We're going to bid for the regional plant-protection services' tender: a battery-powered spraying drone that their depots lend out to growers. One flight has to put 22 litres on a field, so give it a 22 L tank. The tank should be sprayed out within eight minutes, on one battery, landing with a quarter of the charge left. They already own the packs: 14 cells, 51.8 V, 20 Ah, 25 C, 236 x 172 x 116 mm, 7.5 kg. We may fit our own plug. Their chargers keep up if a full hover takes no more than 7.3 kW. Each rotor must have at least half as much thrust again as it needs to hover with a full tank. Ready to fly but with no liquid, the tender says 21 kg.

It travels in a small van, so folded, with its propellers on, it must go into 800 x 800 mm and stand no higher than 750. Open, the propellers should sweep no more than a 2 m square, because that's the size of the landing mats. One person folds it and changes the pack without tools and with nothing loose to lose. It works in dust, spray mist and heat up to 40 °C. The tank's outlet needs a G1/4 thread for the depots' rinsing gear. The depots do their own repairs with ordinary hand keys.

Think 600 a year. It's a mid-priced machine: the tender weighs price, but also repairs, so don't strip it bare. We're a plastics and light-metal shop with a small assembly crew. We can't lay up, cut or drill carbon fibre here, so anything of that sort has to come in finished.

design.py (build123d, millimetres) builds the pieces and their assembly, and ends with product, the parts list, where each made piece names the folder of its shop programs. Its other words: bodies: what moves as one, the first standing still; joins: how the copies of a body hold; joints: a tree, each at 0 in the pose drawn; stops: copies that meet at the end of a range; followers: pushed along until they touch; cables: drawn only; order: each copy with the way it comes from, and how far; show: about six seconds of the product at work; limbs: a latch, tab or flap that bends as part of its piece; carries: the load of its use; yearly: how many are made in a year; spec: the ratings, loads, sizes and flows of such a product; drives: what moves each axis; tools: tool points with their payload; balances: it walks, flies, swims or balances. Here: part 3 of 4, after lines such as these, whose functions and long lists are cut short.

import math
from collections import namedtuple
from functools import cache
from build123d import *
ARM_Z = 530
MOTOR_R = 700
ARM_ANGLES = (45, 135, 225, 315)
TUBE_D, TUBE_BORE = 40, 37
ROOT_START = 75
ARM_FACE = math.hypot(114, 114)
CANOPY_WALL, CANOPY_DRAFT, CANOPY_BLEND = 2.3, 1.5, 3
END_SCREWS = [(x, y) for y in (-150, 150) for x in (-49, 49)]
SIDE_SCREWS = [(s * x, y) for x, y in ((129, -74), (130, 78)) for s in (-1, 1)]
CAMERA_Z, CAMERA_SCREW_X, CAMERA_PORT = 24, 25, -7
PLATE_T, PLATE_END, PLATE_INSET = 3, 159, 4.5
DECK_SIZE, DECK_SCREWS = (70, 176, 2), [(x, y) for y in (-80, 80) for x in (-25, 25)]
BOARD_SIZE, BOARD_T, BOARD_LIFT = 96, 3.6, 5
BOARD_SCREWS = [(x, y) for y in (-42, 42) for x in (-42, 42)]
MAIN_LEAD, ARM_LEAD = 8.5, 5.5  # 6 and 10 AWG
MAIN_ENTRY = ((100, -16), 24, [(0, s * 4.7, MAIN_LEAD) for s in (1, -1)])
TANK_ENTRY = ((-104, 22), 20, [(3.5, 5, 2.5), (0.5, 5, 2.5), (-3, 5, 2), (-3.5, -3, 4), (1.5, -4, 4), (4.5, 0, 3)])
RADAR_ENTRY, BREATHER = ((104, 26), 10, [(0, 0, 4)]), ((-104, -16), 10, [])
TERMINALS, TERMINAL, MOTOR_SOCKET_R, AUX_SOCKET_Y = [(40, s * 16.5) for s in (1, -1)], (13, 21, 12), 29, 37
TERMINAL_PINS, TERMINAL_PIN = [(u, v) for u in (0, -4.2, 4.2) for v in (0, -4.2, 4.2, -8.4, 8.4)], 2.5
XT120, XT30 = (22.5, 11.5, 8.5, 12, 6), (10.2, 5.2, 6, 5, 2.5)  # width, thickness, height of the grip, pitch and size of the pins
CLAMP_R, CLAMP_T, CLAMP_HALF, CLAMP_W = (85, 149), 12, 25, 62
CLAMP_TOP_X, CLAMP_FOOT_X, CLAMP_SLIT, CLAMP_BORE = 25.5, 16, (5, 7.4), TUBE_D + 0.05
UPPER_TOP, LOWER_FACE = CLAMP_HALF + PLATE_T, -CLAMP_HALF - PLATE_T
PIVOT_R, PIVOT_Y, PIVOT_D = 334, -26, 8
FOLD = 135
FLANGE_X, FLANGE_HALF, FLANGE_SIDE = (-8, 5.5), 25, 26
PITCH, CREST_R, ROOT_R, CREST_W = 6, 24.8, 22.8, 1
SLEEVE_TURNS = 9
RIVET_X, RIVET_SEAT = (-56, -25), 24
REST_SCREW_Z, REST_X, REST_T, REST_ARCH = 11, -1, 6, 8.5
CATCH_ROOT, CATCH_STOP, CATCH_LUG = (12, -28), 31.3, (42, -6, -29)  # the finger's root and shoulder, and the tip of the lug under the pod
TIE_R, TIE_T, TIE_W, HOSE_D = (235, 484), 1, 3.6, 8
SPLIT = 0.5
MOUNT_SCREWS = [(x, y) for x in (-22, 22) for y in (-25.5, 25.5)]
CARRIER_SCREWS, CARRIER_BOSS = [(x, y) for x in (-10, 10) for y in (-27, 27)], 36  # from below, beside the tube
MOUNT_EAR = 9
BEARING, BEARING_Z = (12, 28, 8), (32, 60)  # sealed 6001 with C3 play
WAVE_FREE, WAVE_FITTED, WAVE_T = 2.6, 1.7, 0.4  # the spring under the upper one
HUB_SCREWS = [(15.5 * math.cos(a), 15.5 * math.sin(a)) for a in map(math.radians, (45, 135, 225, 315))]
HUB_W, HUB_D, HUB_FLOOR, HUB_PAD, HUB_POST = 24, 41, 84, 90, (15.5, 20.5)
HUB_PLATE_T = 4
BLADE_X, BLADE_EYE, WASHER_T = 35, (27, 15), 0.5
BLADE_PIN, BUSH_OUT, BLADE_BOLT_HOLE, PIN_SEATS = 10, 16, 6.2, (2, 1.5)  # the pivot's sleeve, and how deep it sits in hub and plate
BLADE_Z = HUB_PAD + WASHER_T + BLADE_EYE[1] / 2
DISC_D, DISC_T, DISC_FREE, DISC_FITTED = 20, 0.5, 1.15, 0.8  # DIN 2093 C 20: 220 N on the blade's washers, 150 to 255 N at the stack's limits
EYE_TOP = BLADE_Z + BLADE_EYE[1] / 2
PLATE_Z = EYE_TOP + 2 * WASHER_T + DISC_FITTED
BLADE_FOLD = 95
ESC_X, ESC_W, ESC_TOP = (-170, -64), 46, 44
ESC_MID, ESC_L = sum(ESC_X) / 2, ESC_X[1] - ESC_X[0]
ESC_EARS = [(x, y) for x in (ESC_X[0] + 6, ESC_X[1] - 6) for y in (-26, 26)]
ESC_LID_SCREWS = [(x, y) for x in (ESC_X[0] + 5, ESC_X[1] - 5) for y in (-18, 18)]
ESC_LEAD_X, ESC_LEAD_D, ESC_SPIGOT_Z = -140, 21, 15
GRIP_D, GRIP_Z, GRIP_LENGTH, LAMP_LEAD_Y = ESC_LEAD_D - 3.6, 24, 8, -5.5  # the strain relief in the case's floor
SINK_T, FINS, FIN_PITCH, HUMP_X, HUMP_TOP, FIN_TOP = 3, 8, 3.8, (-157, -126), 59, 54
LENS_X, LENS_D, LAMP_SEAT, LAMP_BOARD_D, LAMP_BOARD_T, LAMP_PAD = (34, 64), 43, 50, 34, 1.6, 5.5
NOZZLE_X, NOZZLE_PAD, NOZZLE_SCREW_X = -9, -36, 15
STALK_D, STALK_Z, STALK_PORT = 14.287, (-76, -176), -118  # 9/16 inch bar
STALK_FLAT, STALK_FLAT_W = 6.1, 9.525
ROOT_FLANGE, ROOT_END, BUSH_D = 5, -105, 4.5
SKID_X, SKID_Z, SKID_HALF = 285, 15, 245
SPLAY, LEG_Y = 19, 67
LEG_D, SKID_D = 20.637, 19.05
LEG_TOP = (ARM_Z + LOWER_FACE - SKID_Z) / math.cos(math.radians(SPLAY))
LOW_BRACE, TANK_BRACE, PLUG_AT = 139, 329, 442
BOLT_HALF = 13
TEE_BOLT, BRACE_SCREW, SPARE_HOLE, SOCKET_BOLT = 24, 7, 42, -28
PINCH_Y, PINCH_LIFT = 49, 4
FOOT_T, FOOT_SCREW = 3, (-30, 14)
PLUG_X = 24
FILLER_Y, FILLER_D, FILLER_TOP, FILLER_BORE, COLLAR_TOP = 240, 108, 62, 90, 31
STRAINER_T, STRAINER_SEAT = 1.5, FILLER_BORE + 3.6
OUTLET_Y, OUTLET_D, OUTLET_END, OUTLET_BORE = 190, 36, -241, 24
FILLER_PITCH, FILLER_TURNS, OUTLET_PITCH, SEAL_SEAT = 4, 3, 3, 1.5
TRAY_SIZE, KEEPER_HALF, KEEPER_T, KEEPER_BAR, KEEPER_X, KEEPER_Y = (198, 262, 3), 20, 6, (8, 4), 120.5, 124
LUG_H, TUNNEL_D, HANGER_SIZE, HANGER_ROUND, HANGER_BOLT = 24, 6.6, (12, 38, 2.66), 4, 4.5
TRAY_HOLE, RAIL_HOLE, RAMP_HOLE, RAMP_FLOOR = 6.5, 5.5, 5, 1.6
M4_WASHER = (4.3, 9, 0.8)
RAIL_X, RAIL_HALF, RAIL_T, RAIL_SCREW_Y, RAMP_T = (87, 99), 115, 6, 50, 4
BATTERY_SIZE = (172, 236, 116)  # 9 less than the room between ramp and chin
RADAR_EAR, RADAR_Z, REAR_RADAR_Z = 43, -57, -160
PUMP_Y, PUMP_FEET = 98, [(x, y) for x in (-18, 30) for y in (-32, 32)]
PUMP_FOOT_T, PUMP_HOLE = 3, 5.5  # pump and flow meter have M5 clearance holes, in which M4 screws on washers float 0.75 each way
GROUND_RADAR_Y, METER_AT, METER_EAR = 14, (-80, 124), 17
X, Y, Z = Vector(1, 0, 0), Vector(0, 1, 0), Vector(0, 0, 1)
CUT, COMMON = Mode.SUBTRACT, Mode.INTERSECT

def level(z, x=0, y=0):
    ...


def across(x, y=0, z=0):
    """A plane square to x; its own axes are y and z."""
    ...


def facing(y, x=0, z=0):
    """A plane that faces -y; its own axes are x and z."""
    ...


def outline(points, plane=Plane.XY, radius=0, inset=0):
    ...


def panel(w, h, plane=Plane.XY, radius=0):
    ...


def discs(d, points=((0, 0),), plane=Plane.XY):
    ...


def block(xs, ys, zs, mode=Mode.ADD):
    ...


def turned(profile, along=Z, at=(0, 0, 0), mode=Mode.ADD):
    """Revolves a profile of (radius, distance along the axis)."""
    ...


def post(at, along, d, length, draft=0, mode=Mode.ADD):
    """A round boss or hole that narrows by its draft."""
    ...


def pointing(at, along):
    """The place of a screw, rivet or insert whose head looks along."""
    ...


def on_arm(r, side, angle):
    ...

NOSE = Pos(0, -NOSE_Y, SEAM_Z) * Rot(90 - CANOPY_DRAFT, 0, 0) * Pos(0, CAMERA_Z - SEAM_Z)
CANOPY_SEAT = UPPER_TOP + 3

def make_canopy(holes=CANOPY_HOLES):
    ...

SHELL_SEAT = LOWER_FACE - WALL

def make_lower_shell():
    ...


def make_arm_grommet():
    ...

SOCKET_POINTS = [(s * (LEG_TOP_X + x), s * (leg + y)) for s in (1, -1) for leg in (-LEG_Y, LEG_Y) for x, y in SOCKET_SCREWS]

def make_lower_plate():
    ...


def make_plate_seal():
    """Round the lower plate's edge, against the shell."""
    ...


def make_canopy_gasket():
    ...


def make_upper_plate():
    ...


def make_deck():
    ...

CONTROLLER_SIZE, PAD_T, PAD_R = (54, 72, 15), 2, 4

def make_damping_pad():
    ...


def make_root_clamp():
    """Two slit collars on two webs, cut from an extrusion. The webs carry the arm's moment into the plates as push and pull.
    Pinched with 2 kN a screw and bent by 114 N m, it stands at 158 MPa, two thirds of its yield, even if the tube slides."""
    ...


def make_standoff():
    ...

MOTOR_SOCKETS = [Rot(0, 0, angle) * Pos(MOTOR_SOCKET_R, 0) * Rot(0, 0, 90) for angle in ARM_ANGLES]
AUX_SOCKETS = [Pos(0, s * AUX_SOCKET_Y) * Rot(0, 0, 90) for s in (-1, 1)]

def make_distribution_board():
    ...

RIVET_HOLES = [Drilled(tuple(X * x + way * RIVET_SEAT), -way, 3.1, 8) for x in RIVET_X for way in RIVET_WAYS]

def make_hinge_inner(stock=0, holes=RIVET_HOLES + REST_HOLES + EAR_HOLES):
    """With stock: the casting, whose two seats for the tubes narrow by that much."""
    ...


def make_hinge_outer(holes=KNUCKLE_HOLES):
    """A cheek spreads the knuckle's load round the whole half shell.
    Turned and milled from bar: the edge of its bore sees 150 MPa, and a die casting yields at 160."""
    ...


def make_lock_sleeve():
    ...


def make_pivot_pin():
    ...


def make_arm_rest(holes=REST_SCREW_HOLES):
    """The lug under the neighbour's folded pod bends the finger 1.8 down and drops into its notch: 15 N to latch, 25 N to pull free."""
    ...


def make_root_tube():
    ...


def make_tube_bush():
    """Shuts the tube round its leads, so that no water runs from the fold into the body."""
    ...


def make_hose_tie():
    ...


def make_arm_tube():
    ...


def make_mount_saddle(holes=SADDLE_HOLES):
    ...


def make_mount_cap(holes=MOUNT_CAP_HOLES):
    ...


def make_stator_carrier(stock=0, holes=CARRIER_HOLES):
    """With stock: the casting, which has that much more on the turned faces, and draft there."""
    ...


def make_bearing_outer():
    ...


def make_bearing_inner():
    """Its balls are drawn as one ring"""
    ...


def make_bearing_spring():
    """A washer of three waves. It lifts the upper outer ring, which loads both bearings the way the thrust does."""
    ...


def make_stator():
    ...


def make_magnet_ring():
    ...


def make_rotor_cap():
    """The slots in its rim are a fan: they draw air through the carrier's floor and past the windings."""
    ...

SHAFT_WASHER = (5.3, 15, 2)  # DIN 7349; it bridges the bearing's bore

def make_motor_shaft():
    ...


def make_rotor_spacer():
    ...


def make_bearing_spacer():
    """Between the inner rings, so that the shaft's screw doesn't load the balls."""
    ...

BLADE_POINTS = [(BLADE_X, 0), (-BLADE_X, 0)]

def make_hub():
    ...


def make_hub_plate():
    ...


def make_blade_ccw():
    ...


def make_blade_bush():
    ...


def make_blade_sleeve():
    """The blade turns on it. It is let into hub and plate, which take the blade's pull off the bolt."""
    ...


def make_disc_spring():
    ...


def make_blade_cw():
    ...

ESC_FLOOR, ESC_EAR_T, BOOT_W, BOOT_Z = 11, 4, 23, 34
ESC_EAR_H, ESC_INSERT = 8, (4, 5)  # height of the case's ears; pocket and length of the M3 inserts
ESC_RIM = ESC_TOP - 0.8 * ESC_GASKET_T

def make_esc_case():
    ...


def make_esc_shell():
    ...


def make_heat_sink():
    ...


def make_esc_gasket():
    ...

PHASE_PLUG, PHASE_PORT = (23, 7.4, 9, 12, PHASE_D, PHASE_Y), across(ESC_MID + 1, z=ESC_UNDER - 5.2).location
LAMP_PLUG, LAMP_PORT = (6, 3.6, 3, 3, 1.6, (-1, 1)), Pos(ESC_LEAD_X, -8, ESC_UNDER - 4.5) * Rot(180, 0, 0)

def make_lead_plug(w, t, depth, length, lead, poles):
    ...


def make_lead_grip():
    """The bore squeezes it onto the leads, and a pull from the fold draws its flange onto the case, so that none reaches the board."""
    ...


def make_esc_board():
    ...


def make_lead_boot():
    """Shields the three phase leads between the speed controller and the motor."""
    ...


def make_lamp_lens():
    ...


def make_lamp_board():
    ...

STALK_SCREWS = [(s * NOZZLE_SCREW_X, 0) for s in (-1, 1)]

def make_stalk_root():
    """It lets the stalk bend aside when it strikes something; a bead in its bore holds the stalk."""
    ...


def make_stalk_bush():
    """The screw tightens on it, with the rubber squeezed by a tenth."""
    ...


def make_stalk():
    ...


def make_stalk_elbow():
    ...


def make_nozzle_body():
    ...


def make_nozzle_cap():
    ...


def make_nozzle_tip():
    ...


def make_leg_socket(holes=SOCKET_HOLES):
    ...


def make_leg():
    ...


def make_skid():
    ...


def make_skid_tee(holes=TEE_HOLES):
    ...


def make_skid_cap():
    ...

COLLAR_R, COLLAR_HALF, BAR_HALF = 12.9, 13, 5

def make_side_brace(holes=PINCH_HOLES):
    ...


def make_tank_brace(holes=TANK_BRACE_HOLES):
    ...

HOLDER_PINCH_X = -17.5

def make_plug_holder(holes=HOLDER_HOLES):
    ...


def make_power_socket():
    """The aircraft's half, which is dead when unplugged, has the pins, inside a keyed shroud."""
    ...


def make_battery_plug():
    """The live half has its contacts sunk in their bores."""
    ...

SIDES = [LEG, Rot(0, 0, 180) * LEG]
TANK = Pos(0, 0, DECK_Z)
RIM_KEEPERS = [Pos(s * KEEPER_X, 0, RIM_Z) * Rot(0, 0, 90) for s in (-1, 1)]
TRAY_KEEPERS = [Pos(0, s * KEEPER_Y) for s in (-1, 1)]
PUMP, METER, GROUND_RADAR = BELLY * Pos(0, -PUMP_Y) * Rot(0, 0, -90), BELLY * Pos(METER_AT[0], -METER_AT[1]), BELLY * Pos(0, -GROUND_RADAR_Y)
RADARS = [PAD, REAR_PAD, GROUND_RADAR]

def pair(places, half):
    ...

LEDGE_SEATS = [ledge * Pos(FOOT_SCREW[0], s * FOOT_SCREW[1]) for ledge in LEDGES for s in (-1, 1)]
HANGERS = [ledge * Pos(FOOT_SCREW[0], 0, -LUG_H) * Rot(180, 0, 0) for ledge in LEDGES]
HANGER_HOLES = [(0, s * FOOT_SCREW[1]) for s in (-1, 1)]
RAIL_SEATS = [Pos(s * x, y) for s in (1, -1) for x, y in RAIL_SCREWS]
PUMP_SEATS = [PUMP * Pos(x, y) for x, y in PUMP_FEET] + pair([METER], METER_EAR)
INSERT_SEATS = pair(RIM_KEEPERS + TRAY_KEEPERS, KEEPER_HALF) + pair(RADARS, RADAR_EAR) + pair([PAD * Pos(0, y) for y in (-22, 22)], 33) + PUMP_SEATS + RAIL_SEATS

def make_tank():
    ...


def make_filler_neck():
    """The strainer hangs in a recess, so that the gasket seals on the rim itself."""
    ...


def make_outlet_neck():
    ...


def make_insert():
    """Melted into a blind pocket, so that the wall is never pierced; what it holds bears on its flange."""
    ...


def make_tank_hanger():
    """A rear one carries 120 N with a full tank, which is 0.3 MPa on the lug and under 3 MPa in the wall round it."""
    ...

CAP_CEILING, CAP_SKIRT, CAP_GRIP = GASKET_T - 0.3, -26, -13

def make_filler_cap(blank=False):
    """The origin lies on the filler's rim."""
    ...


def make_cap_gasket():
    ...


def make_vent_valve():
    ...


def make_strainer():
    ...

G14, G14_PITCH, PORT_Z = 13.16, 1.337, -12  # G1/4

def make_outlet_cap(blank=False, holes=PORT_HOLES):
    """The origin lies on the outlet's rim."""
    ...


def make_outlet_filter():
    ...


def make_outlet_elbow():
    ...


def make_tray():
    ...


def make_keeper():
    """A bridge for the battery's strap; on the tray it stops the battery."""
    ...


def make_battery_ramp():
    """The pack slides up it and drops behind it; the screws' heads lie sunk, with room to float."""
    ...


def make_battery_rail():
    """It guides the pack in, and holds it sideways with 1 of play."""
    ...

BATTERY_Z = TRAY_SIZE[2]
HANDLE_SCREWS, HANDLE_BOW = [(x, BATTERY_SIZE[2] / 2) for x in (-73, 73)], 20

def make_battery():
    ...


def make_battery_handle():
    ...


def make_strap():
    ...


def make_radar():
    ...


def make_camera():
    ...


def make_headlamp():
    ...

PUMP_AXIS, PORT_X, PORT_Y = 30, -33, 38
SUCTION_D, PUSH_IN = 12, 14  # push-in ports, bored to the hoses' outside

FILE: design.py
def make_pump():
    with BuildPart() as part:
        extrude(panel(74, 76, radius=6), PUMP_FOOT_T)
        extrude(panel(52, 50, across(-24, z=PUMP_AXIS - 2), 6), 46)
        extrude(panel(44, 44, across(-42, z=PUMP_AXIS - 2), 8), 18)
        post((22, 0, PUMP_AXIS), X, 30, 4)
        post((26, 0, PUMP_AXIS), X, 8, 20)
        for s, hose in ((1, SUCTION_D), (-1, HOSE_D)):
            post((PORT_X, 0, PUMP_AXIS), s * Y, hose + 6, PORT_Y)
            post((PORT_X, s * PORT_Y, PUMP_AXIS), -s * Y, hose, PUSH_IN, mode=CUT)
        post((PORT_X, -PORT_Y, PUMP_AXIS), Y, 6, 2 * PORT_Y, mode=CUT)
        extrude(discs(PUMP_HOLE, PUMP_FEET), PUMP_FOOT_T, mode=CUT)
    return part.part


def make_pump_rotor():
    with BuildPart() as part:
        turned([(4.03, 26.3), (22, 26.3), (22, 50), (19, 53), (0, 53), (0, 46.3), (4.03, 46.3)], X, (0, 0, PUMP_AXIS))
        for i in range(6):
            y, z = on_arm(13, 0, 60 * i)
            post((50, y, PUMP_AXIS + z), X, 6, 3, mode=CUT)
    return part.part


def make_flow_meter():
    with BuildPart() as part:
        extrude(panel(2 * METER_EAR + 10, 14, radius=4), PUMP_FOOT_T)
        post((0, 0, 0), Z, 22, 28)
        post((0, 26, 20), -Y, HOSE_D + 6, 40)
        post((0, 0, 20), -Y, 8, 26)
        post((0, 26, 20), -Y, 6, 52, mode=CUT)
        post((0, 26, 20), -Y, HOSE_D, PUSH_IN, mode=CUT)
        extrude(discs(PUMP_HOLE, [(-METER_EAR, 0), (METER_EAR, 0)]), PUMP_FOOT_T, mode=CUT)
    return part.part


def make_hose_tee():
    with BuildPart() as part:
        post((-20, 0, 0), X, 14, 40)
        post((0, 0, 0), Y, 13.8, 20)
        post((-20, 0, 0), X, 8, 40, mode=CUT)
        post((0, 0, 0), Y, 7.96, 20, mode=CUT)
    return part.part


TEE_X, TEE_AT = 22, 468


def make_leg_tee():
    """A push-in tee with a clip for the leg."""
    with BuildPart() as part:
        post((0, 0, -4), Z, LEG_D + 4, 8)
        block((0, TEE_X - 5), (-4, 4), (-4, 4))
        post((0, 0, -4), Z, LEG_D - 0.04, 8, mode=CUT)
        block((-LEG_D, 0), (-7, 7), (-4, 4), CUT)
        add(make_hose_tee().moved(Pos(TEE_X, 0, 0) * Rot(0, 0, 90) * Rot(-90, 0, 0)))
    return part.part


def make_module(w, length, h):
    """An electronics case with a socket bay at each end."""
    with BuildPart() as part:
        extrude(panel(w, length, radius=4), h)
        chamfer(part.edges().group_by(Axis.Z)[-1], 1)
        for s in (-1, 1):
            extrude(panel(w - 12, 5, facing(s * length / 2, z=h / 2)), 4, both=True, mode=CUT)
    return part.part


def keyed(w, t, z):
    return outline([(w / 2, -t / 2), (w / 2, t / 2), (t / 3 - w / 2, t / 2), (-w / 2, t / 6), (-w / 2, -t / 6), (t / 3 - w / 2, -t / 2)], level(z))


def make_socket(w, t, grip, pitch, pin):
    with BuildPart() as part:
        extrude(keyed(w, t, 0), grip)
        extrude(keyed(w - 1.96, t - 1.96, grip), grip - 1)
        extrude(discs(pin, [(-pitch / 2, 0), (pitch / 2, 0)]), -BOARD_T - 1)
    return part.part


def make_plug(w, t, grip, pitch, pin):
    with BuildPart() as part:
        extrude(keyed(w, t, grip), 2 * grip)
        extrude(keyed(w - 2, t - 2, grip), grip - 1, mode=CUT)
        extrude(discs(pin + 0.3, [(-pitch / 2, 0), (pitch / 2, 0)], level(3 * grip)), -3, mode=CUT)
    return part.part


def make_battery_terminal():
    *plan, h = TERMINAL
    with BuildPart() as part:
        extrude(panel(*plan), h)
        extrude(discs(TERMINAL_PIN, TERMINAL_PINS), -BOARD_T - 1)
        post((0, 0, h), -Z, 6, h - 2, mode=CUT)
    return part.part


LUG_T, LUG_END, LUG_TURNS = 2, 22, (-20, 10)  # each lug points at its lead


def make_lead_lug():
    r = MAIN_LEAD / 2
    with BuildPart() as part:
        extrude(panel(18, 12, level(0, 3), 4), LUG_T)
        post((8, 0, r + 0.8), X, MAIN_LEAD + 1.4, LUG_END - 8)
        post((10, 0, r + 0.8), X, MAIN_LEAD, LUG_END, mode=CUT)
        extrude(discs(6.4), LUG_T, mode=CUT)
    return part.part


def make_lead_grommet(_, d, leads):
    """Slit to each hole, so that it goes round leads that have their plugs; the slits are not drawn"""
    r = d / 2
    with BuildPart() as part:
        turned([(0, -1.5), (r + 0.2, -1.5), (r + 0.8, 0), (r, 0), (r, PLATE_T), (r + 2, PLATE_T), (r + 1.5, PLATE_T + 1.5), (0, PLATE_T + 1.5)])
        for x, y, lead in leads:
            post((x, y, -1.5), Z, lead, PLATE_T + 3, mode=CUT)
    return part.part


def make_breather():
    """Its membrane lets the barometer feel the air outside."""
    with BuildPart() as part:
        add(make_lead_grommet(*BREATHER))
        post((0, 0, -1), Z, 6, PLATE_T + 3, mode=CUT)
    return part.part


def make_satellite_receiver():
    with BuildPart() as part:
        turned([(0, 0), (25, 0), (25, 9), (21, 14), (0, 15)])
    return part.part


# ---------------------------------------------------------------- standard parts

def make_screw(d, length, head_d, head_h, key, dome=False):
    with BuildPart() as part:
        crest = [(head_d / 2, 0.2 * head_h), (0.4 * head_d, 0.7 * head_h), (0.27 * head_d, head_h)] if dome else [(head_d / 2, 0.9 * head_h), (0.45 * head_d, head_h)]
        turned([(0, -length), (0.38 * d, -length), (d / 2, 0.12 * d - length), (d / 2, 0), (head_d / 2, 0), *crest, (0, head_h)])
        with BuildSketch(level(head_h)):
            RegularPolygon(key / 2, 6, major_radius=False)
        extrude(amount=-0.55 * head_h, mode=CUT)
    return part.part


def make_cap_screw(d, length):
    return make_screw(d, length, {3: 5.5, 4: 7, 6: 10}[d], d, {3: 2.5, 4: 3, 6: 5}[d])


def make_button_screw(d, length):
    return make_screw(d, length, {3: 5.7, 4: 7.6, 5: 9.5, 6: 10.5}[d], 0.55 * d, {3: 2, 4: 2.5, 5: 3, 6: 4}[d], dome=True)


def make_ring(bore, d, thick):
    with BuildPart() as part:
        turned([(bore / 2, 0), (d / 2, 0), (d / 2, thick), (bore / 2, thick)])
    return part.part


def make_lock_nut(d):
    flats, body, height = {3: (5.5, 2.4, 4), 4: (7, 3.2, 5)}[d]
    with BuildPart() as part:
        with BuildSketch():
            RegularPolygon(flats / 2, 6, major_radius=False)
        extrude(amount=body)
        post((0, 0, body), Z, flats - 0.3, height - body, 14)
        post((0, 0, 0), Z, d, height, mode=CUT)
    return part.part


def make_press_nut():
    with BuildPart() as part:
        turned([(1.5, -0.9), (2.1, -0.9), (2.1, 0), (3.15, 0), (3.15, 1.5), (1.5, 1.5)])
    return part.part


def make_board_post():
    with BuildPart() as part:
        turned([(1.5, 0), (2.1, 0), (2.1, PLATE_T + BOARD_LIFT), (1.5, PLATE_T + BOARD_LIFT)])
    return part.part


RIVET_GRIP = RIVET_SEAT - TUBE_BORE / 2


def make_rivet():
    with BuildPart() as part:
        turned([(0, 1.8), (1.6, 1.3), (2.6, 0), (1.5, 0), (1.5, -RIVET_GRIP), (2.6, -RIVET_GRIP - 0.2), (1.6, -RIVET_GRIP - 1.3), (0, -RIVET_GRIP - 1.8)])
    return part.part


# ---------------------------------------------------------------- where each copy stands

BODY = Pos(0, 0, ARM_Z)
FLIP = Rot(180, 0, 0)
ARMS = [BODY * Rot(0, 0, angle) for angle in ARM_ANGLES]
HINGES = [arm * Pos(PIVOT_R, 0) for arm in ARMS]
PODS = [arm * Pos(MOTOR_R, 0) for arm in ARMS]
ROTORS = [pod * Rot(0, 0, 90) for pod in PODS]
BLADES = [[rotor * Rot(0, 0, a) * Pos(BLADE_X, 0, BLADE_Z) for a in (0, 180)] for rotor in ROTORS]
STALKS = [pod * Pos(NOZZLE_X, 0) for pod in PODS]
NOZZLES = [stalk * Pos(0, 0, STALK_Z[1]) * Rot(0, 0, 180 * (angle > 180) - angle) for stalk, angle in zip(STALKS, ARM_ANGLES)]
CLAMPS = [arm * across(r).location for arm in ARMS for r in CLAMP_R]
LEGS = [side * Pos(0, y) for side in SIDES for y in (-LEG_Y, LEG_Y)]
PLUG = LEGS[0] * Pos(0, 0, PLUG_AT)
FILLER, OUTLET = TANK * Pos(0, FILLER_Y, FILLER_TOP), TANK * Pos(0, OUTLET_Y, OUTLET_END)
BATTERY = TANK * Pos(0, 0, BATTERY_Z)
KEEPERS, RAMP = [TANK * k for k in RIM_KEEPERS] + [BATTERY * TRAY_KEEPERS[1]], BATTERY * TRAY_KEEPERS[0]

DECK_TOP = UPPER_TOP + DECK_SIZE[2]
BOARD_Z = -CLAMP_HALF + BOARD_LIFT
MODULE_X, MODULE_Y = 98, 120
BOARD_TOP = BODY * Pos(0, 0, BOARD_Z + BOARD_T)


def each(frames, *places):
    return [frame * place for frame in frames for place in places]


def at_height(points, z, turn=Pos()):
    return [Pos(x, y, z) * turn for x, y in points]


def bolts(way):
    """Heads (way 1) or nuts (way -1) of the landing gear's cross bolts."""
    return [*each(LEGS, *[pointing((way * BOLT_HALF, 0, s), way * X) for s in (0, TEE_BOLT, LEG_TOP + SOCKET_BOLT)])]


def pinch_bolts(way):
    return [*each(SIDES, *[pointing((way * BAR_HALF, y, s), way * X) for s in (LOW_BRACE, TANK_BRACE + PINCH_LIFT) for y in (-PINCH_Y, PINCH_Y)]), PLUG * pointing((HOLDER_PINCH_X, -way * BAR_HALF, 0), -way * Y)]


STALK_SEATS = each(STALKS, *at_height(STALK_SCREWS, NOZZLE_PAD - ROOT_FLANGE, FLIP))
PLACES = {
    "Lower plate": [BODY * Pos(0, 0, LOWER_FACE)],
    "Upper plate": [BODY * Pos(0, 0, CLAMP_HALF)],
    "Canopy": [BODY],
    "Lower shell": [BODY],
    "Plate seal": [BODY * Pos(0, 0, LOWER_FACE)],
    "Canopy gasket": [BODY],
    "Arm grommet": each(ARMS, pointing((ARM_FACE - 0.1, 0, 0), X)),
    "Root clamp": ARMS,
    "Clamp foot screw": each(CLAMPS, *[pointing((s * CLAMP_FOOT_X, LOWER_FACE, 0), -Y) for s in (-1, 1)]),
    "Clamp top screw": each(CLAMPS, pointing((-CLAMP_TOP_X, UPPER_TOP, 0), Y)),
    "Clamp pinch screw": each(CLAMPS, pointing((CLAMP_TOP_X, UPPER_TOP, 0), Y)),
    "Limit screw": each(ARMS, Pos(CLAMP_R[0], 0, LOWER_FACE) * FLIP),
    "Standoff": each([BODY], *at_height(END_SCREWS, 0)),
    "Shell screw": each([BODY], *at_height(END_SCREWS, SHELL_SEAT, FLIP)),
    "Canopy screw": each([BODY], *at_height(END_SCREWS + SIDE_SCREWS, CANOPY_SEAT)),
    "Press nut": each([BODY], *at_height(SIDE_SCREWS + DECK_SCREWS, CLAMP_HALF, FLIP)),
    "Deck": [BODY * Pos(0, 0, UPPER_TOP)],
    "Deck screw": each([BODY], *at_height(DECK_SCREWS, DECK_TOP)),
    "Damping pad": [BODY * Pos(0, 0, DECK_TOP)],
    "Flight controller": [BODY * Pos(0, 0, DECK_TOP + PAD_T) * Rot(0, 0, 90)],
    "Power module": [BODY * Pos(MODULE_X, 0, UPPER_TOP) * Rot(0, 0, 90)],
    "Bus hub": [BODY * Pos(-MODULE_X, 0, UPPER_TOP) * Rot(0, 0, 90)],
    "Radio": [BODY * Pos(0, -MODULE_Y, UPPER_TOP) * Rot(0, 0, 90)],
    "Satellite receiver": [BODY * Pos(0, MODULE_Y, UPPER_TOP)],
    "Distribution board": [BODY * Pos(0, 0, BOARD_Z)],
    "Board post": each([BODY], *at_height(BOARD_SCREWS, LOWER_FACE)),
    "Board screw": each([BODY], *at_height(BOARD_SCREWS, BOARD_Z + BOARD_T)),
    "Motor socket": each([BOARD_TOP], *MOTOR_SOCKETS),
    "Motor plug": each([BOARD_TOP], *MOTOR_SOCKETS),
    "Auxiliary socket": each([BOARD_TOP], *AUX_SOCKETS),
    "Auxiliary plug": each([BOARD_TOP], *AUX_SOCKETS),
    "Battery terminal": each([BOARD_TOP], *at_height(TERMINALS, 0)),
    "Lead lug": [BOARD_TOP * at * Rot(0, 0, turn) for at, turn in zip(at_height(TERMINALS, TERMINAL[2]), LUG_TURNS)],
    "Terminal screw": each([BOARD_TOP], *at_height(TERMINALS, TERMINAL[2] + LUG_T)),
    "Lead grommet": [BODY * Pos(*TANK_ENTRY[0], LOWER_FACE)],
    "Main grommet": [BODY * Pos(*MAIN_ENTRY[0], LOWER_FACE)],
    "Radar grommet": [BODY * Pos(*RADAR_ENTRY[0], LOWER_FACE)],
    "Breather": [BODY * Pos(*BREATHER[0], LOWER_FACE)],
    "Camera": [BODY * NOSE],
    "Headlamp": pair([BODY * NOSE], 33),
    "Camera screw": pair([BODY * NOSE * Pos(0, 0, -CANOPY_WALL) * FLIP], CAMERA_SCREW_X),
    "Root tube": HINGES,
    "Tube bush": each(ARMS, Pos(ROOT_START, 0)),
    "Hose tie": each(ARMS, *[Pos(r, 0) for r in TIE_R]),
    "Hinge inner": HINGES,
    "Hinge rivet": each(HINGES, *[pointing(hole.at, -hole.along) for hole in RIVET_HOLES]),
    "Arm rest": each(HINGES, Pos(REST_X, FLANGE_SIDE)),
    "Rest screw": each(HINGES, *[pointing((REST_X, FLANGE_SIDE + REST_T, s * REST_SCREW_Z), Y) for s in (-1, 1)]),
    "Pivot pin": each(HINGES, Pos(0, PIVOT_Y)),
    "Pivot washer": each(HINGES, Pos(0, PIVOT_Y, FLANGE_HALF)),
    "Pivot screw": each(HINGES, Pos(0, PIVOT_Y, FLANGE_HALF + 1)),
    "Hinge outer": HINGES,
    "Lock sleeve": HINGES,
    "Arm tube": PODS,
    "Mount saddle": PODS,
    "Mount cap": PODS,
    "Mount screw": each(PODS, *at_height(MOUNT_SCREWS, -MOUNT_EAR, FLIP)),
    "Stator carrier": PODS,
    "Carrier screw": each(PODS, *at_height(CARRIER_SCREWS, SPLIT, FLIP)),
    "Stator": PODS,
    "Bearing outer": each(PODS, *[Pos(0, 0, z) for z in BEARING_Z]),
    "Bearing inner": each(PODS, *[Pos(0, 0, z) for z in BEARING_Z]),
    "Bearing spring": each(PODS, Pos(0, 0, BEARING_Z[1] - WAVE_FITTED)),
    "Magnet ring": ROTORS,
    "Rotor cap": ROTORS,
    "Motor shaft": ROTORS,
    "Rotor spacer": ROTORS,
    "Bearing spacer": ROTORS,
    "Shaft washer": each(ROTORS, Pos(0, 0, BEARING_Z[0]) * FLIP),
    "Shaft screw": each(ROTORS, Pos(0, 0, BEARING_Z[0] - SHAFT_WASHER[2]) * FLIP),
    "Hub": ROTORS,
    "Hub screw": each(ROTORS, *at_height(HUB_SCREWS, HUB_FLOOR)),
    "Hub plate": each(ROTORS, Pos(0, 0, PLATE_Z)),
    "Blade washer": each(ROTORS, *at_height(BLADE_POINTS, HUB_PAD), *at_height(BLADE_POINTS, EYE_TOP)),
    "Blade shim": each(ROTORS, *at_height(BLADE_POINTS, EYE_TOP + WASHER_T)),
    "Blade spring": each(ROTORS, *at_height(BLADE_POINTS, PLATE_Z - DISC_FITTED)),
    "Blade sleeve": each(ROTORS, *at_height(BLADE_POINTS, 0)),
    "Blade bolt": each(ROTORS, *at_height(BLADE_POINTS, PLATE_Z + HUB_PLATE_T)),
    "Blade bush": each([blade for both in BLADES for blade in both], Pos(0, 0, -BLADE_EYE[1] / 2)),
    "Blade CCW": BLADES[0] + BLADES[2],
    "Blade CW": BLADES[1] + BLADES[3],
    "ESC case": PODS,
    "ESC insert": each(PODS, *at_height(ESC_EARS, SPLIT + ESC_EAR_H - ESC_INSERT[1]), *at_height(ESC_LID_SCREWS, ESC_RIM - ESC_INSERT[1])),
    "ESC shell": PODS,
    "ESC shell screw": each(PODS, *at_height(ESC_EARS, -SPLIT - ESC_EAR_T, FLIP)),
    "Lead grip": each(PODS, Pos(ESC_LEAD_X, 0, GRIP_Z)),
    "ESC board": PODS,
    "ESC gasket": each(PODS, Pos(ESC_MID, 0, ESC_RIM)),
    "Phase plug": each(PODS, PHASE_PORT),
    "Lamp plug": each(PODS, LAMP_PORT),
    "Heat sink": PODS,
    "Heat sink screw": each(PODS, *at_height(ESC_LID_SCREWS, ESC_TOP + SINK_T)),
    "Lead boot": PODS,
    "Lamp lens": PODS,
    "Lamp board": each(PODS, across(LAMP_SEAT - LAMP_BOARD_T).location),
    "Stalk root": STALKS,
    "Stalk bush": STALK_SEATS,
    "Stalk screw": STALK_SEATS,
    "Stalk": STALKS,
    "Stalk elbow": each(STALKS, Pos(-STALK_FLAT, 0, STALK_PORT)),
    "Nozzle body": NOZZLES,
    "Nozzle cap": NOZZLES,
    "Nozzle tip": NOZZLES,
    "Leg socket": each(LEGS, Pos(0, 0, LEG_TOP)),
    "Socket screw": each([BODY], *at_height(SOCKET_POINTS, -CLAMP_HALF)),
    "Leg": LEGS,
    "Skid": SIDES,
    "Skid tee": LEGS,
    "Skid cap": each(SIDES, *[pointing((0, s * SKID_HALF, 0), s * Y) for s in (-1, 1)]),
    "Side brace": each(SIDES, Pos(0, 0, LOW_BRACE)),
    "Tank brace": each(SIDES, Pos(0, 0, TANK_BRACE)),
    "Brace screw": each(LEGS, pointing((BOLT_HALF, 0, TANK_BRACE + BRACE_SCREW), X)),
    "Gear bolt": bolts(1),
    "Gear nut": bolts(-1),
    "Pinch bolt": pinch_bolts(1),
    "Pinch nut": pinch_bolts(-1),
    "Plug holder": [PLUG],
    "Power socket": [PLUG * Pos(PLUG_X, 0)],
    "Battery plug": [PLUG * Pos(PLUG_X, 0)],
    "Leg tee": each(LEGS[1:3], Pos(0, 0, TEE_AT)),
    "Tank": [TANK],
    "Tank insert": each([TANK], *INSERT_SEATS),
    "Tank screw": [TANK * seat * Pos(0, 0, FOOT_T) for seat in LEDGE_SEATS],
    "Tank hanger": each([TANK], *HANGERS),
    "Tank nut": each(each([TANK], *HANGERS), *at_height(HANGER_HOLES, HANGER_SIZE[2])),
    "Filler neck": [FILLER],
    "Outlet neck": [OUTLET * FLIP],
    "Strainer": [FILLER * Pos(0, 0, -STRAINER_T)],
    "Cap gasket": [FILLER],
    "Filler cap": [FILLER],
    "Vent valve": [FILLER * Pos(0, 0, CAP_CEILING + 11)],
    "Outlet filter": [OUTLET],
    "Outlet cap": [OUTLET],
    "Outlet elbow": [OUTLET * Pos(0, 0, PORT_Z)],
    "Tray": [TANK],
    "Keeper": KEEPERS,
    "Keeper screw": pair(each(KEEPERS[:2], Pos(0, 0, KEEPER_T)), KEEPER_HALF),
    "Tray screw": pair([KEEPERS[2] * Pos(0, 0, KEEPER_T)], KEEPER_HALF) + [BATTERY * seat * Pos(0, 0, RAIL_T + M4_WASHER[2]) for seat in RAIL_SEATS],
    "Rail washer": [BATTERY * seat * Pos(0, 0, RAIL_T) for seat in RAIL_SEATS],
    "Battery ramp": [RAMP],
    "Ramp screw": pair([RAMP * Pos(0, 0, RAMP_FLOOR)], KEEPER_HALF),
    "Battery rail": [BATTERY, BATTERY * Rot(0, 0, 180)],
    "Battery": [BATTERY],
    "Battery handle": [BATTERY * Pos(0, -BATTERY_SIZE[1] / 2)],
    "Handle screw": [BATTERY * pointing((x, -BATTERY_SIZE[1] / 2 - 2, z), -Y) for x, z in HANDLE_SCREWS],
    "Strap": [TANK],
    "Radar": [TANK * place for place in RADARS],
    "Radar screw": pair([TANK * place * Pos(0, 0, 4) for place in RADARS], RADAR_EAR),
    "Pump": [TANK * PUMP],
    "Pump rotor": [TANK * PUMP],
    "Flow meter": [TANK * METER],
    "Pump washer": [TANK * seat * Pos(0, 0, PUMP_FOOT_T) for seat in PUMP_SEATS],
    "Pump screw": [TANK * seat * Pos(0, 0, PUMP_FOOT_T + M4_WASHER[2]) for seat in PUMP_SEATS],
    "Hose tee": [TANK * METER * Pos(0, -36, 20)],
}


def placed(name, piece):
    return [place * piece for place in PLACES[name]]


if __name__ == "__main__":
    assembly = Compound(children=[
        *placed("Lower plate", make_lower_plate()),  # Lower plate
        *placed("Upper plate", make_upper_plate()),  # Upper plate
        *placed("Canopy", make_canopy()),  # Canopy
        *placed("Lower shell", make_lower_shell()),  # Lower shell
        *placed("Plate seal", make_plate_seal()),  # Plate seal
        *placed("Canopy gasket", make_canopy_gasket()),  # Canopy gasket
        *placed("Arm grommet", make_arm_grommet()),  # Arm grommet
        *placed("Root clamp", make_root_clamp()),  # Root clamp
        *placed("Clamp foot screw", make_cap_screw(4, 10)),  # Clamp foot screw
        *placed("Clamp top screw", make_cap_screw(4, 12)),  # Clamp top screw
        *placed("Clamp pinch screw", make_cap_screw(4, 30)),  # Clamp pinch screw
        *placed("Limit screw", make_cap_screw(4, 10)),  # Limit screw
        *placed("Standoff", make_standoff()),  # Standoff
        *placed("Shell screw", make_cap_screw(3, 12)),  # Shell screw
        *placed("Canopy screw", make_cap_screw(3, 12)),  # Canopy screw
        *placed("Press nut", make_press_nut()),  # Press nut
        *placed("Deck", make_deck()),  # Deck
        *placed("Deck screw", make_cap_screw(3, 8)),  # Deck screw
        *placed("Damping pad", make_damping_pad()),  # Damping pad
        *placed("Flight controller", make_module(CONTROLLER_SIZE[1], CONTROLLER_SIZE[0], CONTROLLER_SIZE[2])),  # Flight controller
        *placed("Power module", make_module(34, 46, 12)),  # Power module
        *placed("Bus hub", make_module(50, 44, 12)),  # Bus hub
        *placed("Radio", make_module(40, 56, 15)),  # Radio
        *placed("Satellite receiver", make_satellite_receiver()),  # Satellite receiver
        *placed("Distribution board", make_distribution_board()),  # Distribution board
        *placed("Board post", make_board_post()),  # Board post
        *placed("Board screw", make_cap_screw(3, 8)),  # Board screw
        *placed("Motor socket", make_socket(*XT120)),  # Motor socket
        *placed("Motor plug", make_plug(*XT120)),  # Motor plug
        *placed("Auxiliary socket", make_socket(*XT30)),  # Auxiliary socket
        *placed("Auxiliary plug", make_plug(*XT30)),  # Auxiliary plug
        *placed("Battery terminal", make_battery_terminal()),  # Battery terminal
        *placed("Lead lug", make_lead_lug()),  # Lead lug
        *placed("Terminal screw", make_cap_screw(6, 10)),  # Terminal screw
        *placed("Lead grommet", make_lead_grommet(*TANK_ENTRY)),  # Lead grommet
        *placed("Main grommet", make_lead_grommet(*MAIN_ENTRY)),  # Main grommet
        *placed("Radar grommet", make_lead_grommet(*RADAR_ENTRY)),  # Radar grommet
        *placed("Breather", make_breather()),  # Breather
        *placed("Camera", make_camera()),  # Camera
        *placed("Headlamp", make_headlamp()),  # Headlamp
        *placed("Camera screw", make_cap_screw(3, 8)),  # Camera screw
        *placed("Root tube", make_root_tube()),  # Root tube
        *placed("Tube bush", make_tube_bush()),  # Tube bush
        *placed("Hose tie", make_hose_tie()),  # Hose tie
        *placed("Hinge inner", make_hinge_inner()),  # Hinge inner
        *placed("Hinge rivet", make_rivet()),  # Hinge rivet
        *placed("Arm rest", make_arm_rest()),  # Arm rest
        *placed("Rest screw", make_cap_screw(3, 12)),  # Rest screw
        *placed("Pivot pin", make_pivot_pin()),  # Pivot pin
        *placed("Pivot washer", make_ring(4.3, 12, 1)),  # Pivot washer
        *placed("Pivot screw", make_cap_screw(4, 8)),  # Pivot screw
        *placed("Hinge outer", make_hinge_outer()),  # Hinge outer
        *placed("Lock sleeve", make_lock_sleeve()),  # Lock sleeve
        *placed("Arm tube", make_arm_tube()),  # Arm tube
        *placed("Mount saddle", make_mount_saddle()),  # Mount saddle
        *placed("Mount cap", make_mount_cap()),  # Mount cap
        *placed("Mount screw", make_cap_screw(4, 16)),  # Mount screw
        *placed("Stator carrier", make_stator_carrier()),  # Stator carrier
        *placed("Carrier screw", make_cap_screw(4, 35)),  # Carrier screw
        *placed("Stator", make_stator()),  # Stator
        *placed("Bearing outer", make_bearing_outer()),  # Bearing outer
        *placed("Bearing inner", make_bearing_inner()),  # Bearing inner
        *placed("Bearing spring", make_bearing_spring()),  # Bearing spring
        *placed("Magnet ring", make_magnet_ring()),  # Magnet ring
        *placed("Rotor cap", make_rotor_cap()),  # Rotor cap
        *placed("Motor shaft", make_motor_shaft()),  # Motor shaft
        *placed("Rotor spacer", make_rotor_spacer()),  # Rotor spacer
        *placed("Bearing spacer", make_bearing_spacer()),  # Bearing spacer
        *placed("Shaft washer", make_ring(*SHAFT_WASHER)),  # Shaft washer
        *placed("Shaft screw", make_button_screw(5, 10)),  # Shaft screw
        *placed("Hub", make_hub()),  # Hub
        *placed("Hub screw", make_cap_screw(4, 12)),  # Hub screw
        *placed("Hub plate", make_hub_plate()),  # Hub plate
        *placed("Blade washer", make_ring(BLADE_PIN + 0.2, 23, WASHER_T)),  # Blade washer
        *placed("Blade shim", make_ring(BLADE_PIN + 0.1, 22, WASHER_T)),  # Blade shim
        *placed("Blade spring", make_disc_spring()),  # Blade spring
        *placed("Blade sleeve", make_blade_sleeve()),  # Blade sleeve
        *placed("Blade bolt", make_button_screw(6, 32)),  # Blade bolt
        *placed("Blade bush", make_blade_bush()),  # Blade bush
        *placed("Blade CCW", make_blade_ccw()),  # Blade CCW
        *placed("Blade CW", make_blade_cw()),  # Blade CW
        *placed("ESC case", make_esc_case()),  # ESC case
        *placed("ESC insert", make_ring(3, ESC_INSERT[0] + 0.04, ESC_INSERT[1])),  # ESC insert
        *placed("ESC shell", make_esc_shell()),  # ESC shell
        *placed("ESC shell screw", make_cap_screw(3, 12)),  # ESC shell screw
        *placed("Lead grip", make_lead_grip()),  # Lead grip
        *placed("ESC board", make_esc_board()),  # ESC board
        *placed("ESC gasket", make_esc_gasket()),  # ESC gasket
        *placed("Phase plug", make_lead_plug(*PHASE_PLUG)),  # Phase plug
        *placed("Lamp plug", make_lead_plug(*LAMP_PLUG)),  # Lamp plug
        *placed("Heat sink", make_heat_sink()),  # Heat sink
        *placed("Heat sink screw", make_cap_screw(3, 8)),  # Heat sink screw
        *placed("Lead boot", make_lead_boot()),  # Lead boot
        *placed("Lamp lens", make_lamp_lens()),  # Lamp lens
        *placed("Lamp board", make_lamp_board()),  # Lamp board
        *placed("Stalk root", make_stalk_root()),  # Stalk root
        *placed("Stalk bush", make_stalk_bush()),  # Stalk bush
        *placed("Stalk screw", make_cap_screw(3, 10)),  # Stalk screw
        *placed("Stalk", make_stalk()),  # Stalk
        *placed("Stalk elbow", make_stalk_elbow()),  # Stalk elbow
        *placed("Nozzle body", make_nozzle_body()),  # Nozzle body
        *placed("Nozzle cap", make_nozzle_cap()),  # Nozzle cap
        *placed("Nozzle tip", make_nozzle_tip()),  # Nozzle tip
        *placed("Leg socket", make_leg_socket()),  # Leg socket
        *placed("Socket screw", make_cap_screw(4, 8)),  # Socket screw
        *placed("Leg", make_leg()),  # Leg
        *placed("Skid", make_skid()),  # Skid
        *placed("Skid tee", make_skid_tee()),  # Skid tee
        *placed("Skid cap", make_skid_cap()),  # Skid cap
        *placed("Side brace", make_side_brace()),  # Side brace
        *placed("Tank brace", make_tank_brace()),  # Tank brace
        *placed("Brace screw", make_button_screw(4, 6)),  # Brace screw
        *placed("Gear bolt", make_cap_screw(3, 35)),  # Gear bolt
        *placed("Gear nut", make_lock_nut(3)),  # Gear nut
        *placed("Pinch bolt", make_cap_screw(3, 16)),  # Pinch bolt
        *placed("Pinch nut", make_lock_nut(3)),  # Pinch nut
        *placed("Plug holder", make_plug_holder()),  # Plug holder
        *placed("Power socket", make_power_socket()),  # Power socket
        *placed("Battery plug", make_battery_plug()),  # Battery plug
        *placed("Leg tee", make_leg_tee()),  # Leg tee
        *placed("Tank", make_tank()),  # Tank
        *placed("Tank insert", make_insert()),  # Tank insert
        *placed("Tank screw", make_cap_screw(4, 40)),  # Tank screw
        *placed("Tank hanger", make_tank_hanger()),  # Tank hanger
        *placed("Tank nut", make_lock_nut(4)),  # Tank nut

        *placed("Filler neck", make_filler_neck()),  # Filler neck
        *placed("Outlet neck", make_outlet_neck()),  # Outlet neck
        *placed("Strainer", make_strainer()),  # Strainer
        *placed("Cap gasket", make_cap_gasket()),  # Cap gasket
        *placed("Filler cap", make_filler_cap()),  # Filler cap
        *placed("Vent valve", make_vent_valve()),  # Vent valve
        *placed("Outlet filter", make_outlet_filter()),  # Outlet filter
        *placed("Outlet cap", make_outlet_cap()),  # Outlet cap
        *placed("Outlet elbow", make_outlet_elbow()),  # Outlet elbow
        *placed("Tray", make_tray()),  # Tray
        *placed("Keeper", make_keeper()),  # Keeper
        *placed("Keeper screw", make_cap_screw(4, 12)),  # Keeper screw
        *placed("Tray screw", make_cap_screw(4, 16)),  # Tray screw
        *placed("Rail washer", make_ring(*M4_WASHER)),  # Rail washer
        *placed("Battery ramp", make_battery_ramp()),  # Battery ramp
        *placed("Ramp screw", make_button_screw(4, 12)),  # Ramp screw
        *placed("Battery rail", make_battery_rail()),  # Battery rail
        *placed("Battery", make_battery()),  # Battery
        *placed("Battery handle", make_battery_handle()),  # Battery handle
        *placed("Handle screw", make_button_screw(4, 8)),  # Handle screw
        *placed("Strap", make_strap()),  # Strap
        *placed("Radar", make_radar()),  # Radar
        *placed("Radar screw", make_cap_screw(4, 10)),  # Radar screw
        *placed("Pump", make_pump()),  # Pump
        *placed("Pump rotor", make_pump_rotor()),  # Pump rotor
        *placed("Flow meter", make_flow_meter()),  # Flow meter
        *placed("Pump washer", make_ring(*M4_WASHER)),  # Pump washer
        *placed("Pump screw", make_cap_screw(4, 10)),  # Pump screw
        *placed("Hose tee", make_hose_tee()),  # Hose tee
    ])


# ---------------------------------------------------------------- the product

def copies(name, k=0, shares=1):
    """The copies of a piece; with shares, those of arm or side k."""
    n = len(PLACES[name]) // shares
    return [f"{name}-{k * n + i + 1}" for i in range(n)]


def of_arm(k, *names):
    return [copy for name in names for copy in copies(name, k, 4)]


def place_of(copy):
    name, _, number = copy.rpartition("-")
    return PLACES[name][int(number) - 1]


def point(frame, *at):
    return [round(v, 3) for v in (frame * Pos(*at)).position]


def way(frame, along):
    return [round(v, 5) for v in (frame * Pos(along)).position - frame.position]


def put(names, along=Z, travel=40, frame=None, **more):
    """Steps that bring copies in from along, taken in each copy's own axes or in those of frame."""
    steps = {}
    for copy in names:
        steps.setdefault(tuple(way(frame or place_of(copy), along)), []).append(copy)
    return [{"put": group, "from": list(direction), "travel": travel, **more} for direction, group in steps.items()]


def group(name, steps, along, travel, frame=BODY):
    return [{"group": name, "steps": steps}, *put(["@" + name], along, travel, frame)]


def blades(k):
    return copies("Blade CW" if k % 2 else "Blade CCW", k // 2, 2)


def arm_order(k):
    def a(*names):
        return of_arm(k, *names)
    inner, outer, washers = a("Bearing inner"), a("Bearing outer"), a("Blade washer")
    rotor = [{"put": a("Rotor cap")}, *put(a("Motor shaft"), Z, 60), *put(a("Magnet ring"), -Z, 50), *put(a("Rotor spacer"), -Z, 50)]
    motor = [{"put": a("Stator carrier")}, *put([outer[0], inner[0]], -Z), *put(a("Bearing spacer")), *put(a("Bearing spring")), *put([outer[1], inner[1]]), *put(a("Lead boot"), -X), *put(a("Stator")),
             *group(f"rotor {k + 1}", rotor, Z, 70), *put(a("Shaft washer"), Z, 50), *put(a("Shaft screw"), Z, 50), *put(a("Hub")), *put(a("Hub screw"))]
    outboard = [{"put": a("Arm tube")}, *put(a("Hinge outer"), -X, 80)]
    lamp = [{"put": a("Lamp lens")}, *put(a("Lamp board"), -Z)]
    cased = [{"put": a("ESC case")}, *put(a("ESC insert"), Z, 14)]
    # The motor's and the lamp's leads are plugged in while the lid is still held over its case.
    lid = [{"put": a("Heat sink")}, *put(a("ESC board"), -Z), *put(a("Phase plug", "Lamp plug"), Z, 15)]
    return [{"put": a("Root tube")}, *put(a("Tube bush"), -X, 15), *put(a("Hinge inner"), X, 80), *put(a("Hinge rivet"), Z, 15), *put(a("Arm rest"), Y), *put(a("Rest screw")),
            *group(f"outer arm {k + 1}", outboard, X, 90, ARMS[k]), *put(a("Pivot pin"), -Z, 70), *put(a("Pivot washer")), *put(a("Pivot screw")),
            *put(a("Lock sleeve"), X, 420, lead=PITCH, at=point(HINGES[k], 0, 0, 0)),
            *group(f"case {k + 1}", cased, Z, 50), *put(a("ESC shell"), -Z), *put(a("ESC shell screw")), *put(a("Lead grip"), Z, 30),
            *put(a("Mount saddle")), *group(f"lamp {k + 1}", lamp, -Z, 50), *put(a("Mount cap"), -Z), *put(a("Mount screw")), *group(f"motor {k + 1}", motor, Z, 40), *put(a("Carrier screw"), Z, 60),
            *put(a("ESC gasket")), *group(f"controller {k + 1}", lid, Z, 40), *put(a("Heat sink screw")),
            *put(a("Stalk root"), -Z), *put(a("Stalk bush")), *put(a("Stalk screw")), *put(a("Stalk"), -Z, 50), *put(a("Stalk elbow"), -X, 20), *put(a("Nozzle body", "Nozzle cap", "Nozzle tip"), -Z),
            *put(a("Blade sleeve")), *put(washers[:2]), *[step for blade, bush in zip(blades(k), a("Blade bush")) for step in group(f"bushed {blade}", [{"put": [blade]}, *put([bush])], Z, 40)],
            *put(washers[2:]), *put(a("Blade shim")), *put(a("Blade spring")), *put(a("Hub plate")), *put(a("Blade bolt"))]


def gear_bolts(kind, k, which):
    return [copy for i, copy in enumerate(copies(kind, k, 2)) if i % 3 in which]


def gear_order(k):
    def s(name):
        return copies(name, k, 2)
    tees, pinched = s("Skid tee"), slice(4 * k, 4 * k + 4)
    steps = [{"put": s("Skid")}, *put(tees[:1], -Y, 220), *put(tees[1:], Y, 220), *put(s("Skid cap"), Z, 70), *put(s("Leg")), *put(s("Side brace"), Z, 400), *put(s("Tank brace"), Z, 220), *put(s("Brace screw")),
             *put(gear_bolts("Gear bolt", k, (0, 1)) + copies("Pinch bolt")[pinched]), *put(gear_bolts("Gear nut", k, (0, 1)) + copies("Pinch nut")[pinched], Z, 8), *put(s("Leg tee"), Z, 60)]
    if k == 0:
        steps += [*put(copies("Plug holder"), Z, 100), *put(copies("Pinch bolt")[8:]), *put(copies("Pinch nut")[8:], Z, 8), *put(copies("Power socket"), -Y)]
    return [*group(f"ladder {k + 1}", steps, -Z, 60, SIDES[k]), *put(gear_bolts("Gear bolt", k, (2,))), *put(gear_bolts("Gear nut", k, (2,)), Z, 20)]


def all_of(*names, along=Z, travel=40, **more):
    return [step for name in names for step in put(copies(name), along, travel, **more)]


TANK_ORDER = [{"put": ["Tank-1"]}, *all_of("Tank insert", travel=14), *all_of("Filler neck", "Outlet neck"), *all_of("Tray", "Keeper", "Battery ramp", "Battery rail", "Rail washer", "Keeper screw", "Ramp screw", "Tray screw", "Radar", "Radar screw"), *put(["Pump-1", "Pump rotor-1"]),
              *all_of("Flow meter", "Pump washer", "Pump screw"), *all_of("Hose tee", along=-Y, travel=20), *all_of("Outlet filter", "Outlet cap", "Outlet elbow", along=-Z)]
CANOPY_ORDER = [{"put": ["Canopy-1"]}, *put(["Camera-1", *copies("Headlamp")]), *all_of("Camera screw", travel=15)]
BOARD_ORDER = [{"put": ["Distribution board-1"]}, *all_of("Motor socket", "Auxiliary socket", "Battery terminal")]
BATTERY_ORDER = [{"put": ["Battery-1"]}, *all_of("Battery handle", along=-Y), *all_of("Handle screw")]
UPPER_ORDER = [{"put": ["Upper plate-1"]}, *all_of("Press nut")]
CAP_ORDER = [{"put": ["Filler cap-1"]}, *all_of("Vent valve"), *all_of("Cap gasket", along=-Z)]
GROMMETS = ("Lead grommet", "Main grommet", "Radar grommet", "Breather")
ORDER = [{"put": ["Lower plate-1"]}, *all_of("Board post", along=-Z), *all_of("Plate seal", *GROMMETS, travel=10), *all_of("Root clamp", travel=60), *all_of("Clamp foot screw"),
         *group("distribution", BOARD_ORDER, Z, 60), *all_of("Board screw", "Standoff"), *all_of("Lower shell", along=-Z, travel=120), *all_of("Shell screw"),
         *all_of("Leg socket", along=-Z), *all_of("Socket screw"), *all_of("Arm grommet", travel=15),
         *[step for k in range(4) for step in group(f"arm {k + 1}", arm_order(k), X, 110, ARMS[k])],
         *all_of("Limit screw", "Motor plug", "Auxiliary plug", "Lead lug", travel=15), *all_of("Terminal screw"), *group("upper plate", UPPER_ORDER, Z, 40), *all_of("Clamp top screw", "Clamp pinch screw", "Deck", "Deck screw", "Damping pad", "Flight controller", "Power module", "Bus hub", "Radio", "Satellite receiver"),
         *gear_order(0), *gear_order(1), *group("tank", TANK_ORDER, -Z, 320), *all_of("Tank screw", travel=70), *all_of("Tank hanger", "Tank nut", travel=20), *all_of("Strainer", travel=55), *group("filler cap", CAP_ORDER, Z, 40),
         {"put": copies("Hose tie"), "in_place": "tied"}, *all_of("Canopy gasket"), *group("canopy", CANOPY_ORDER, Z, 70), *all_of("Canopy screw"),
         {"group": "battery", "steps": BATTERY_ORDER}, {"put": ["@battery"], "path": [[0, 0, RAMP_T + 0.5], [0, -300, 0]]}, {"put": ["Strap-1"], "in_place": "threaded"}, *all_of("Battery plug", along=-Y)]

BODIES, JOINTS, STOPS, DRIVES, JOINS, LIMBS, FOLLOWERS = {"frame": []}, [], [], [], [], [], []
for k in range(4):
    n, rest = k + 1, of_arm((k - 1) % 4, "Arm rest")[0]
    BODIES[f"arm {n}"] = of_arm(k, "Hinge outer", "Arm tube", "Mount saddle", "Mount cap", "Mount screw", "Stator carrier", "Carrier screw", "Stator", "Bearing outer", "Bearing spring", "ESC case", "ESC insert", "ESC shell",
                                "ESC shell screw", "Lead grip", "ESC board", "ESC gasket", "Phase plug", "Lamp plug", "Heat sink", "Heat sink screw", "Lead boot", "Lamp lens", "Lamp board", "Stalk root", "Stalk bush", "Stalk screw", "Stalk", "Stalk elbow",
                                "Nozzle body", "Nozzle cap", "Nozzle tip") + of_arm(k, "Hose tie")[1:]
    BODIES[f"sleeve {n}"] = of_arm(k, "Lock sleeve")
    BODIES[f"rotor {n}"] = of_arm(k, "Rotor cap", "Magnet ring", "Motor shaft", "Rotor spacer", "Bearing spacer", "Bearing inner", "Shaft washer", "Shaft screw",
                                  "Hub", "Hub screw", "Hub plate", "Blade sleeve", "Blade washer", "Blade shim", "Blade spring", "Blade bolt")
    JOINTS += [{"name": f"fold {n}", "type": "hinge", "on": "frame", "moves": f"arm {n}", "at": point(HINGES[k], 0, PIVOT_Y, 0), "axis": [0, 0, -1], "range": [0, FOLD],
                "after": {f"lock {n}": 360 * SLEEVE_TURNS}, "holds_by": of_arm(k, "Lock sleeve", "Hinge inner")},
               {"name": f"lock {n}", "type": "screw", "on": f"arm {n}", "moves": f"sleeve {n}", "at": point(HINGES[k], 0, 0, 0), "axis": way(ARMS[k], X), "pitch": PITCH,
                "range": [0, 360 * SLEEVE_TURNS], "comes_out": True},
               {"name": f"rotor {n}", "type": "hinge", "on": f"arm {n}", "moves": f"rotor {n}", "at": point(PODS[k], 0, 0, BEARING_Z[1]), "axis": [0, 0, -1 if k % 2 else 1]}]
    STOPS += [{"joint": f"fold {n}", "at": 0, "between": of_arm(k, "Arm tube", "Hinge inner")}, {"joint": f"fold {n}", "at": FOLD, "between": [f"Mount cap-{n}", f"catch {n}"]}]
    LIMBS.append({"name": f"catch {n}", "of": rest, "box": [[-8, CATCH_ROOT[0], -40], [8, 50, -24]], "at": point(place_of(rest), 0, *CATCH_ROOT), "axis": way(place_of(rest), -X), "range": [0, 7]})
    FOLLOWERS.append({"joint": f"catch {n}", "between": [f"catch {n}", f"Mount cap-{n}"], "toward": -1})
    DRIVES.append({"joint": f"rotor {n}", "by": of_arm(k, "Stator", "Magnet ring"), "rated": 5.5, "peak": 9.4, "speed": 4700 * 6, "brake": False})
    for i, blade in enumerate(blades(k)):
        name = f"blade {n}{'ab'[i]}"
        BODIES[name] = [blade, of_arm(k, "Blade bush")[i]]
        JOINS.append([*BODIES[name], "overmould"])
        JOINTS.append({"name": name, "type": "hinge", "on": f"rotor {n}", "moves": name, "at": point(BLADES[k][i], 0, 0, 0), "axis": [0, 0, 1], "range": [-BLADE_FOLD, BLADE_FOLD],
                       "holds_by": [of_arm(k, "Blade washer")[2 + i], blade]})
        STOPS += [{"joint": name, "at": end, "between": [blade, f"Hub-{n}"]} for end in (-BLADE_FOLD, BLADE_FOLD)]
    for how, pairs in {"glue": [("Hinge inner", "Root tube"), ("Hinge outer", "Arm tube"), ("Stator", "Stator carrier"), ("Magnet ring", "Rotor cap"), ("ESC board", "Heat sink"), ("Lamp board", "Lamp lens")],
                       "clamp": [("Root clamp", "Root tube"), ("Mount saddle", "Arm tube"), ("Mount cap", "Arm tube"), ("Mount cap", "Lamp lens"), ("ESC case", "Arm tube"), ("ESC shell", "Arm tube")],
                       "press": [("Motor shaft", "Rotor cap"), ("Bearing inner", "Motor shaft"), ("Tube bush", "Root tube"), ("Lead grip", "ESC case"), ("ESC insert", "ESC case"), ("Phase plug", "ESC board"), ("Lamp plug", "ESC board")],
                       "snap": [("Stalk", "Stalk root")]}.items():
        JOINS += [[a, b, how] for first, second in pairs for a in of_arm(k, first) for b in of_arm(k, second)]
    JOINS.append([of_arm(k, "Bearing outer")[0], f"Stator carrier-{n}", "press"])
    JOINS += [[tie, tube, "tie"] for tie, tube in zip(of_arm(k, "Hose tie"), of_arm(k, "Root tube", "Arm tube"))]
    JOINS += [[f"Arm grommet-{n}", "Lower shell-1", "snap"], [f"Skid cap-{n}", f"Skid-{k // 2 + 1}", "press"], *[[f"{brace}-{k // 2 + 1}", f"Leg-{n}", "clamp"] for brace in ("Side brace", "Tank brace")]]

BODIES.update({"pump rotor": ["Pump rotor-1"], "filler cap": ["Filler cap-1", "Cap gasket-1", "Vent valve-1"]})
JOINTS += [{"name": "pump", "type": "hinge", "on": "frame", "moves": "pump rotor", "at": point(PLACES["Pump"][0], 36, 0, PUMP_AXIS), "axis": way(PLACES["Pump"][0], X)},
           {"name": "filler cap", "type": "screw", "on": "frame", "moves": "filler cap", "at": point(FILLER, 0, 0, 0), "axis": [0, 0, 1], "pitch": FILLER_PITCH, "range": [0, 360 * (FILLER_TURNS + 0.25)], "comes_out": True}]
DRIVES.append({"joint": "pump", "by": ["Pump-1", "Pump rotor-1"], "rated": 0.2, "peak": 0.45, "speed": 3000 * 6, "brake": False})
JOINS += [[copy, host, "press"] for name, host in (("Press nut", "Upper plate-1"), ("Board post", "Lower plate-1"), ("Tank insert", "Tank-1")) for copy in copies(name)]
JOINS += [[copy, "Distribution board-1", "solder"] for copy in copies("Battery terminal")]
for kind in ("Motor", "Auxiliary"):
    for socket, plug in zip(copies(f"{kind} socket"), copies(f"{kind} plug")):
        JOINS += [[socket, "Distribution board-1", "solder"], [plug, socket, "press"]]
JOINS += [[f"{name}-1", "Lower plate-1", "snap"] for name in GROMMETS]
JOINS += [["Plate seal-1", "Lower plate-1", "glue"], ["Canopy gasket-1", "Lower shell-1", "glue"]]
JOINS += [[f"{name}-1", "Upper plate-1", "glue"] for name in ("Power module", "Bus hub", "Radio", "Satellite receiver")]
JOINS += [["Damping pad-1", "Deck-1", "glue"], ["Flight controller-1", "Damping pad-1", "glue"], ["Plug holder-1", "Leg-1", "clamp"], ["Power socket-1", "Plug holder-1", "glue"],
          ["Battery plug-1", "Power socket-1", "press"], ["Leg tee-1", "Leg-2", "clamp"], ["Leg tee-2", "Leg-3", "clamp"], ["Hose tee-1", "Flow meter-1", "press"],
          ["Filler neck-1", "Tank-1", "weld"], ["Outlet neck-1", "Tank-1", "weld"], ["Vent valve-1", "Filler cap-1", "snap"], ["Cap gasket-1", "Filler cap-1", "press"], ["Strap-1", "Keeper-1", "tie"], ["Strap-1", "Keeper-2", "tie"], ["Strap-1", "Battery-1", "clamp"]]

RED, SHEATH, HOSE = "#b01c1c plastic", "black rubber", "clear"
POLES_OF_SUPPLY = ((1, RED), (-1, SHEATH))
WORLD = Pos()
# The bundle in each arm lies in a loose coil: its start and first angle, its pitch and twist, and its radius at each quarter turn, which narrows past the rivets and through the fold.
COIL_START, COIL_LAG, COIL_PITCH, COIL_TWIST = ROOT_START + 39, 60, 96, 810
COIL_RADII = [11, *[11.5] * 5, 11, 10, 9, 6.5, 9, *[11.5] * 5, 10]
COIL_SPREAD, RISER_BEND = 1.2, 24


def via(frame, *route, body="frame"):
    """Points of a cable in that frame, each x, y, z and its heading."""
    return [[body, point(frame, x, y, z), way(frame, Vector(heading).normalized())] for x, y, z, heading in route]


def cable(d, finish, *stretches):
    return {"d": d, "finish": finish, "through": [p for stretch in stretches for p in stretch]}


def coiled(y, z):
    """The places of a lead that lies at y, z in its bundle, one at each quarter turn of the coil."""
    whole = 90 * (len(COIL_RADII) - 1) + 2 * COIL_LAG

    def at(i, r):
        angle = COIL_LAG + 90 * i
        centre, lead = on_arm(0, r, angle), on_arm(COIL_SPREAD * y, z, COIL_TWIST * angle / whole)
        return Vector(COIL_START + i * COIL_PITCH / 4, centre[0] + lead[0], centre[1] + lead[1])
    return [(*at(i, r), at(i + 0.1, r) - at(i - 0.1, r)) for i, r in enumerate(COIL_RADII)]
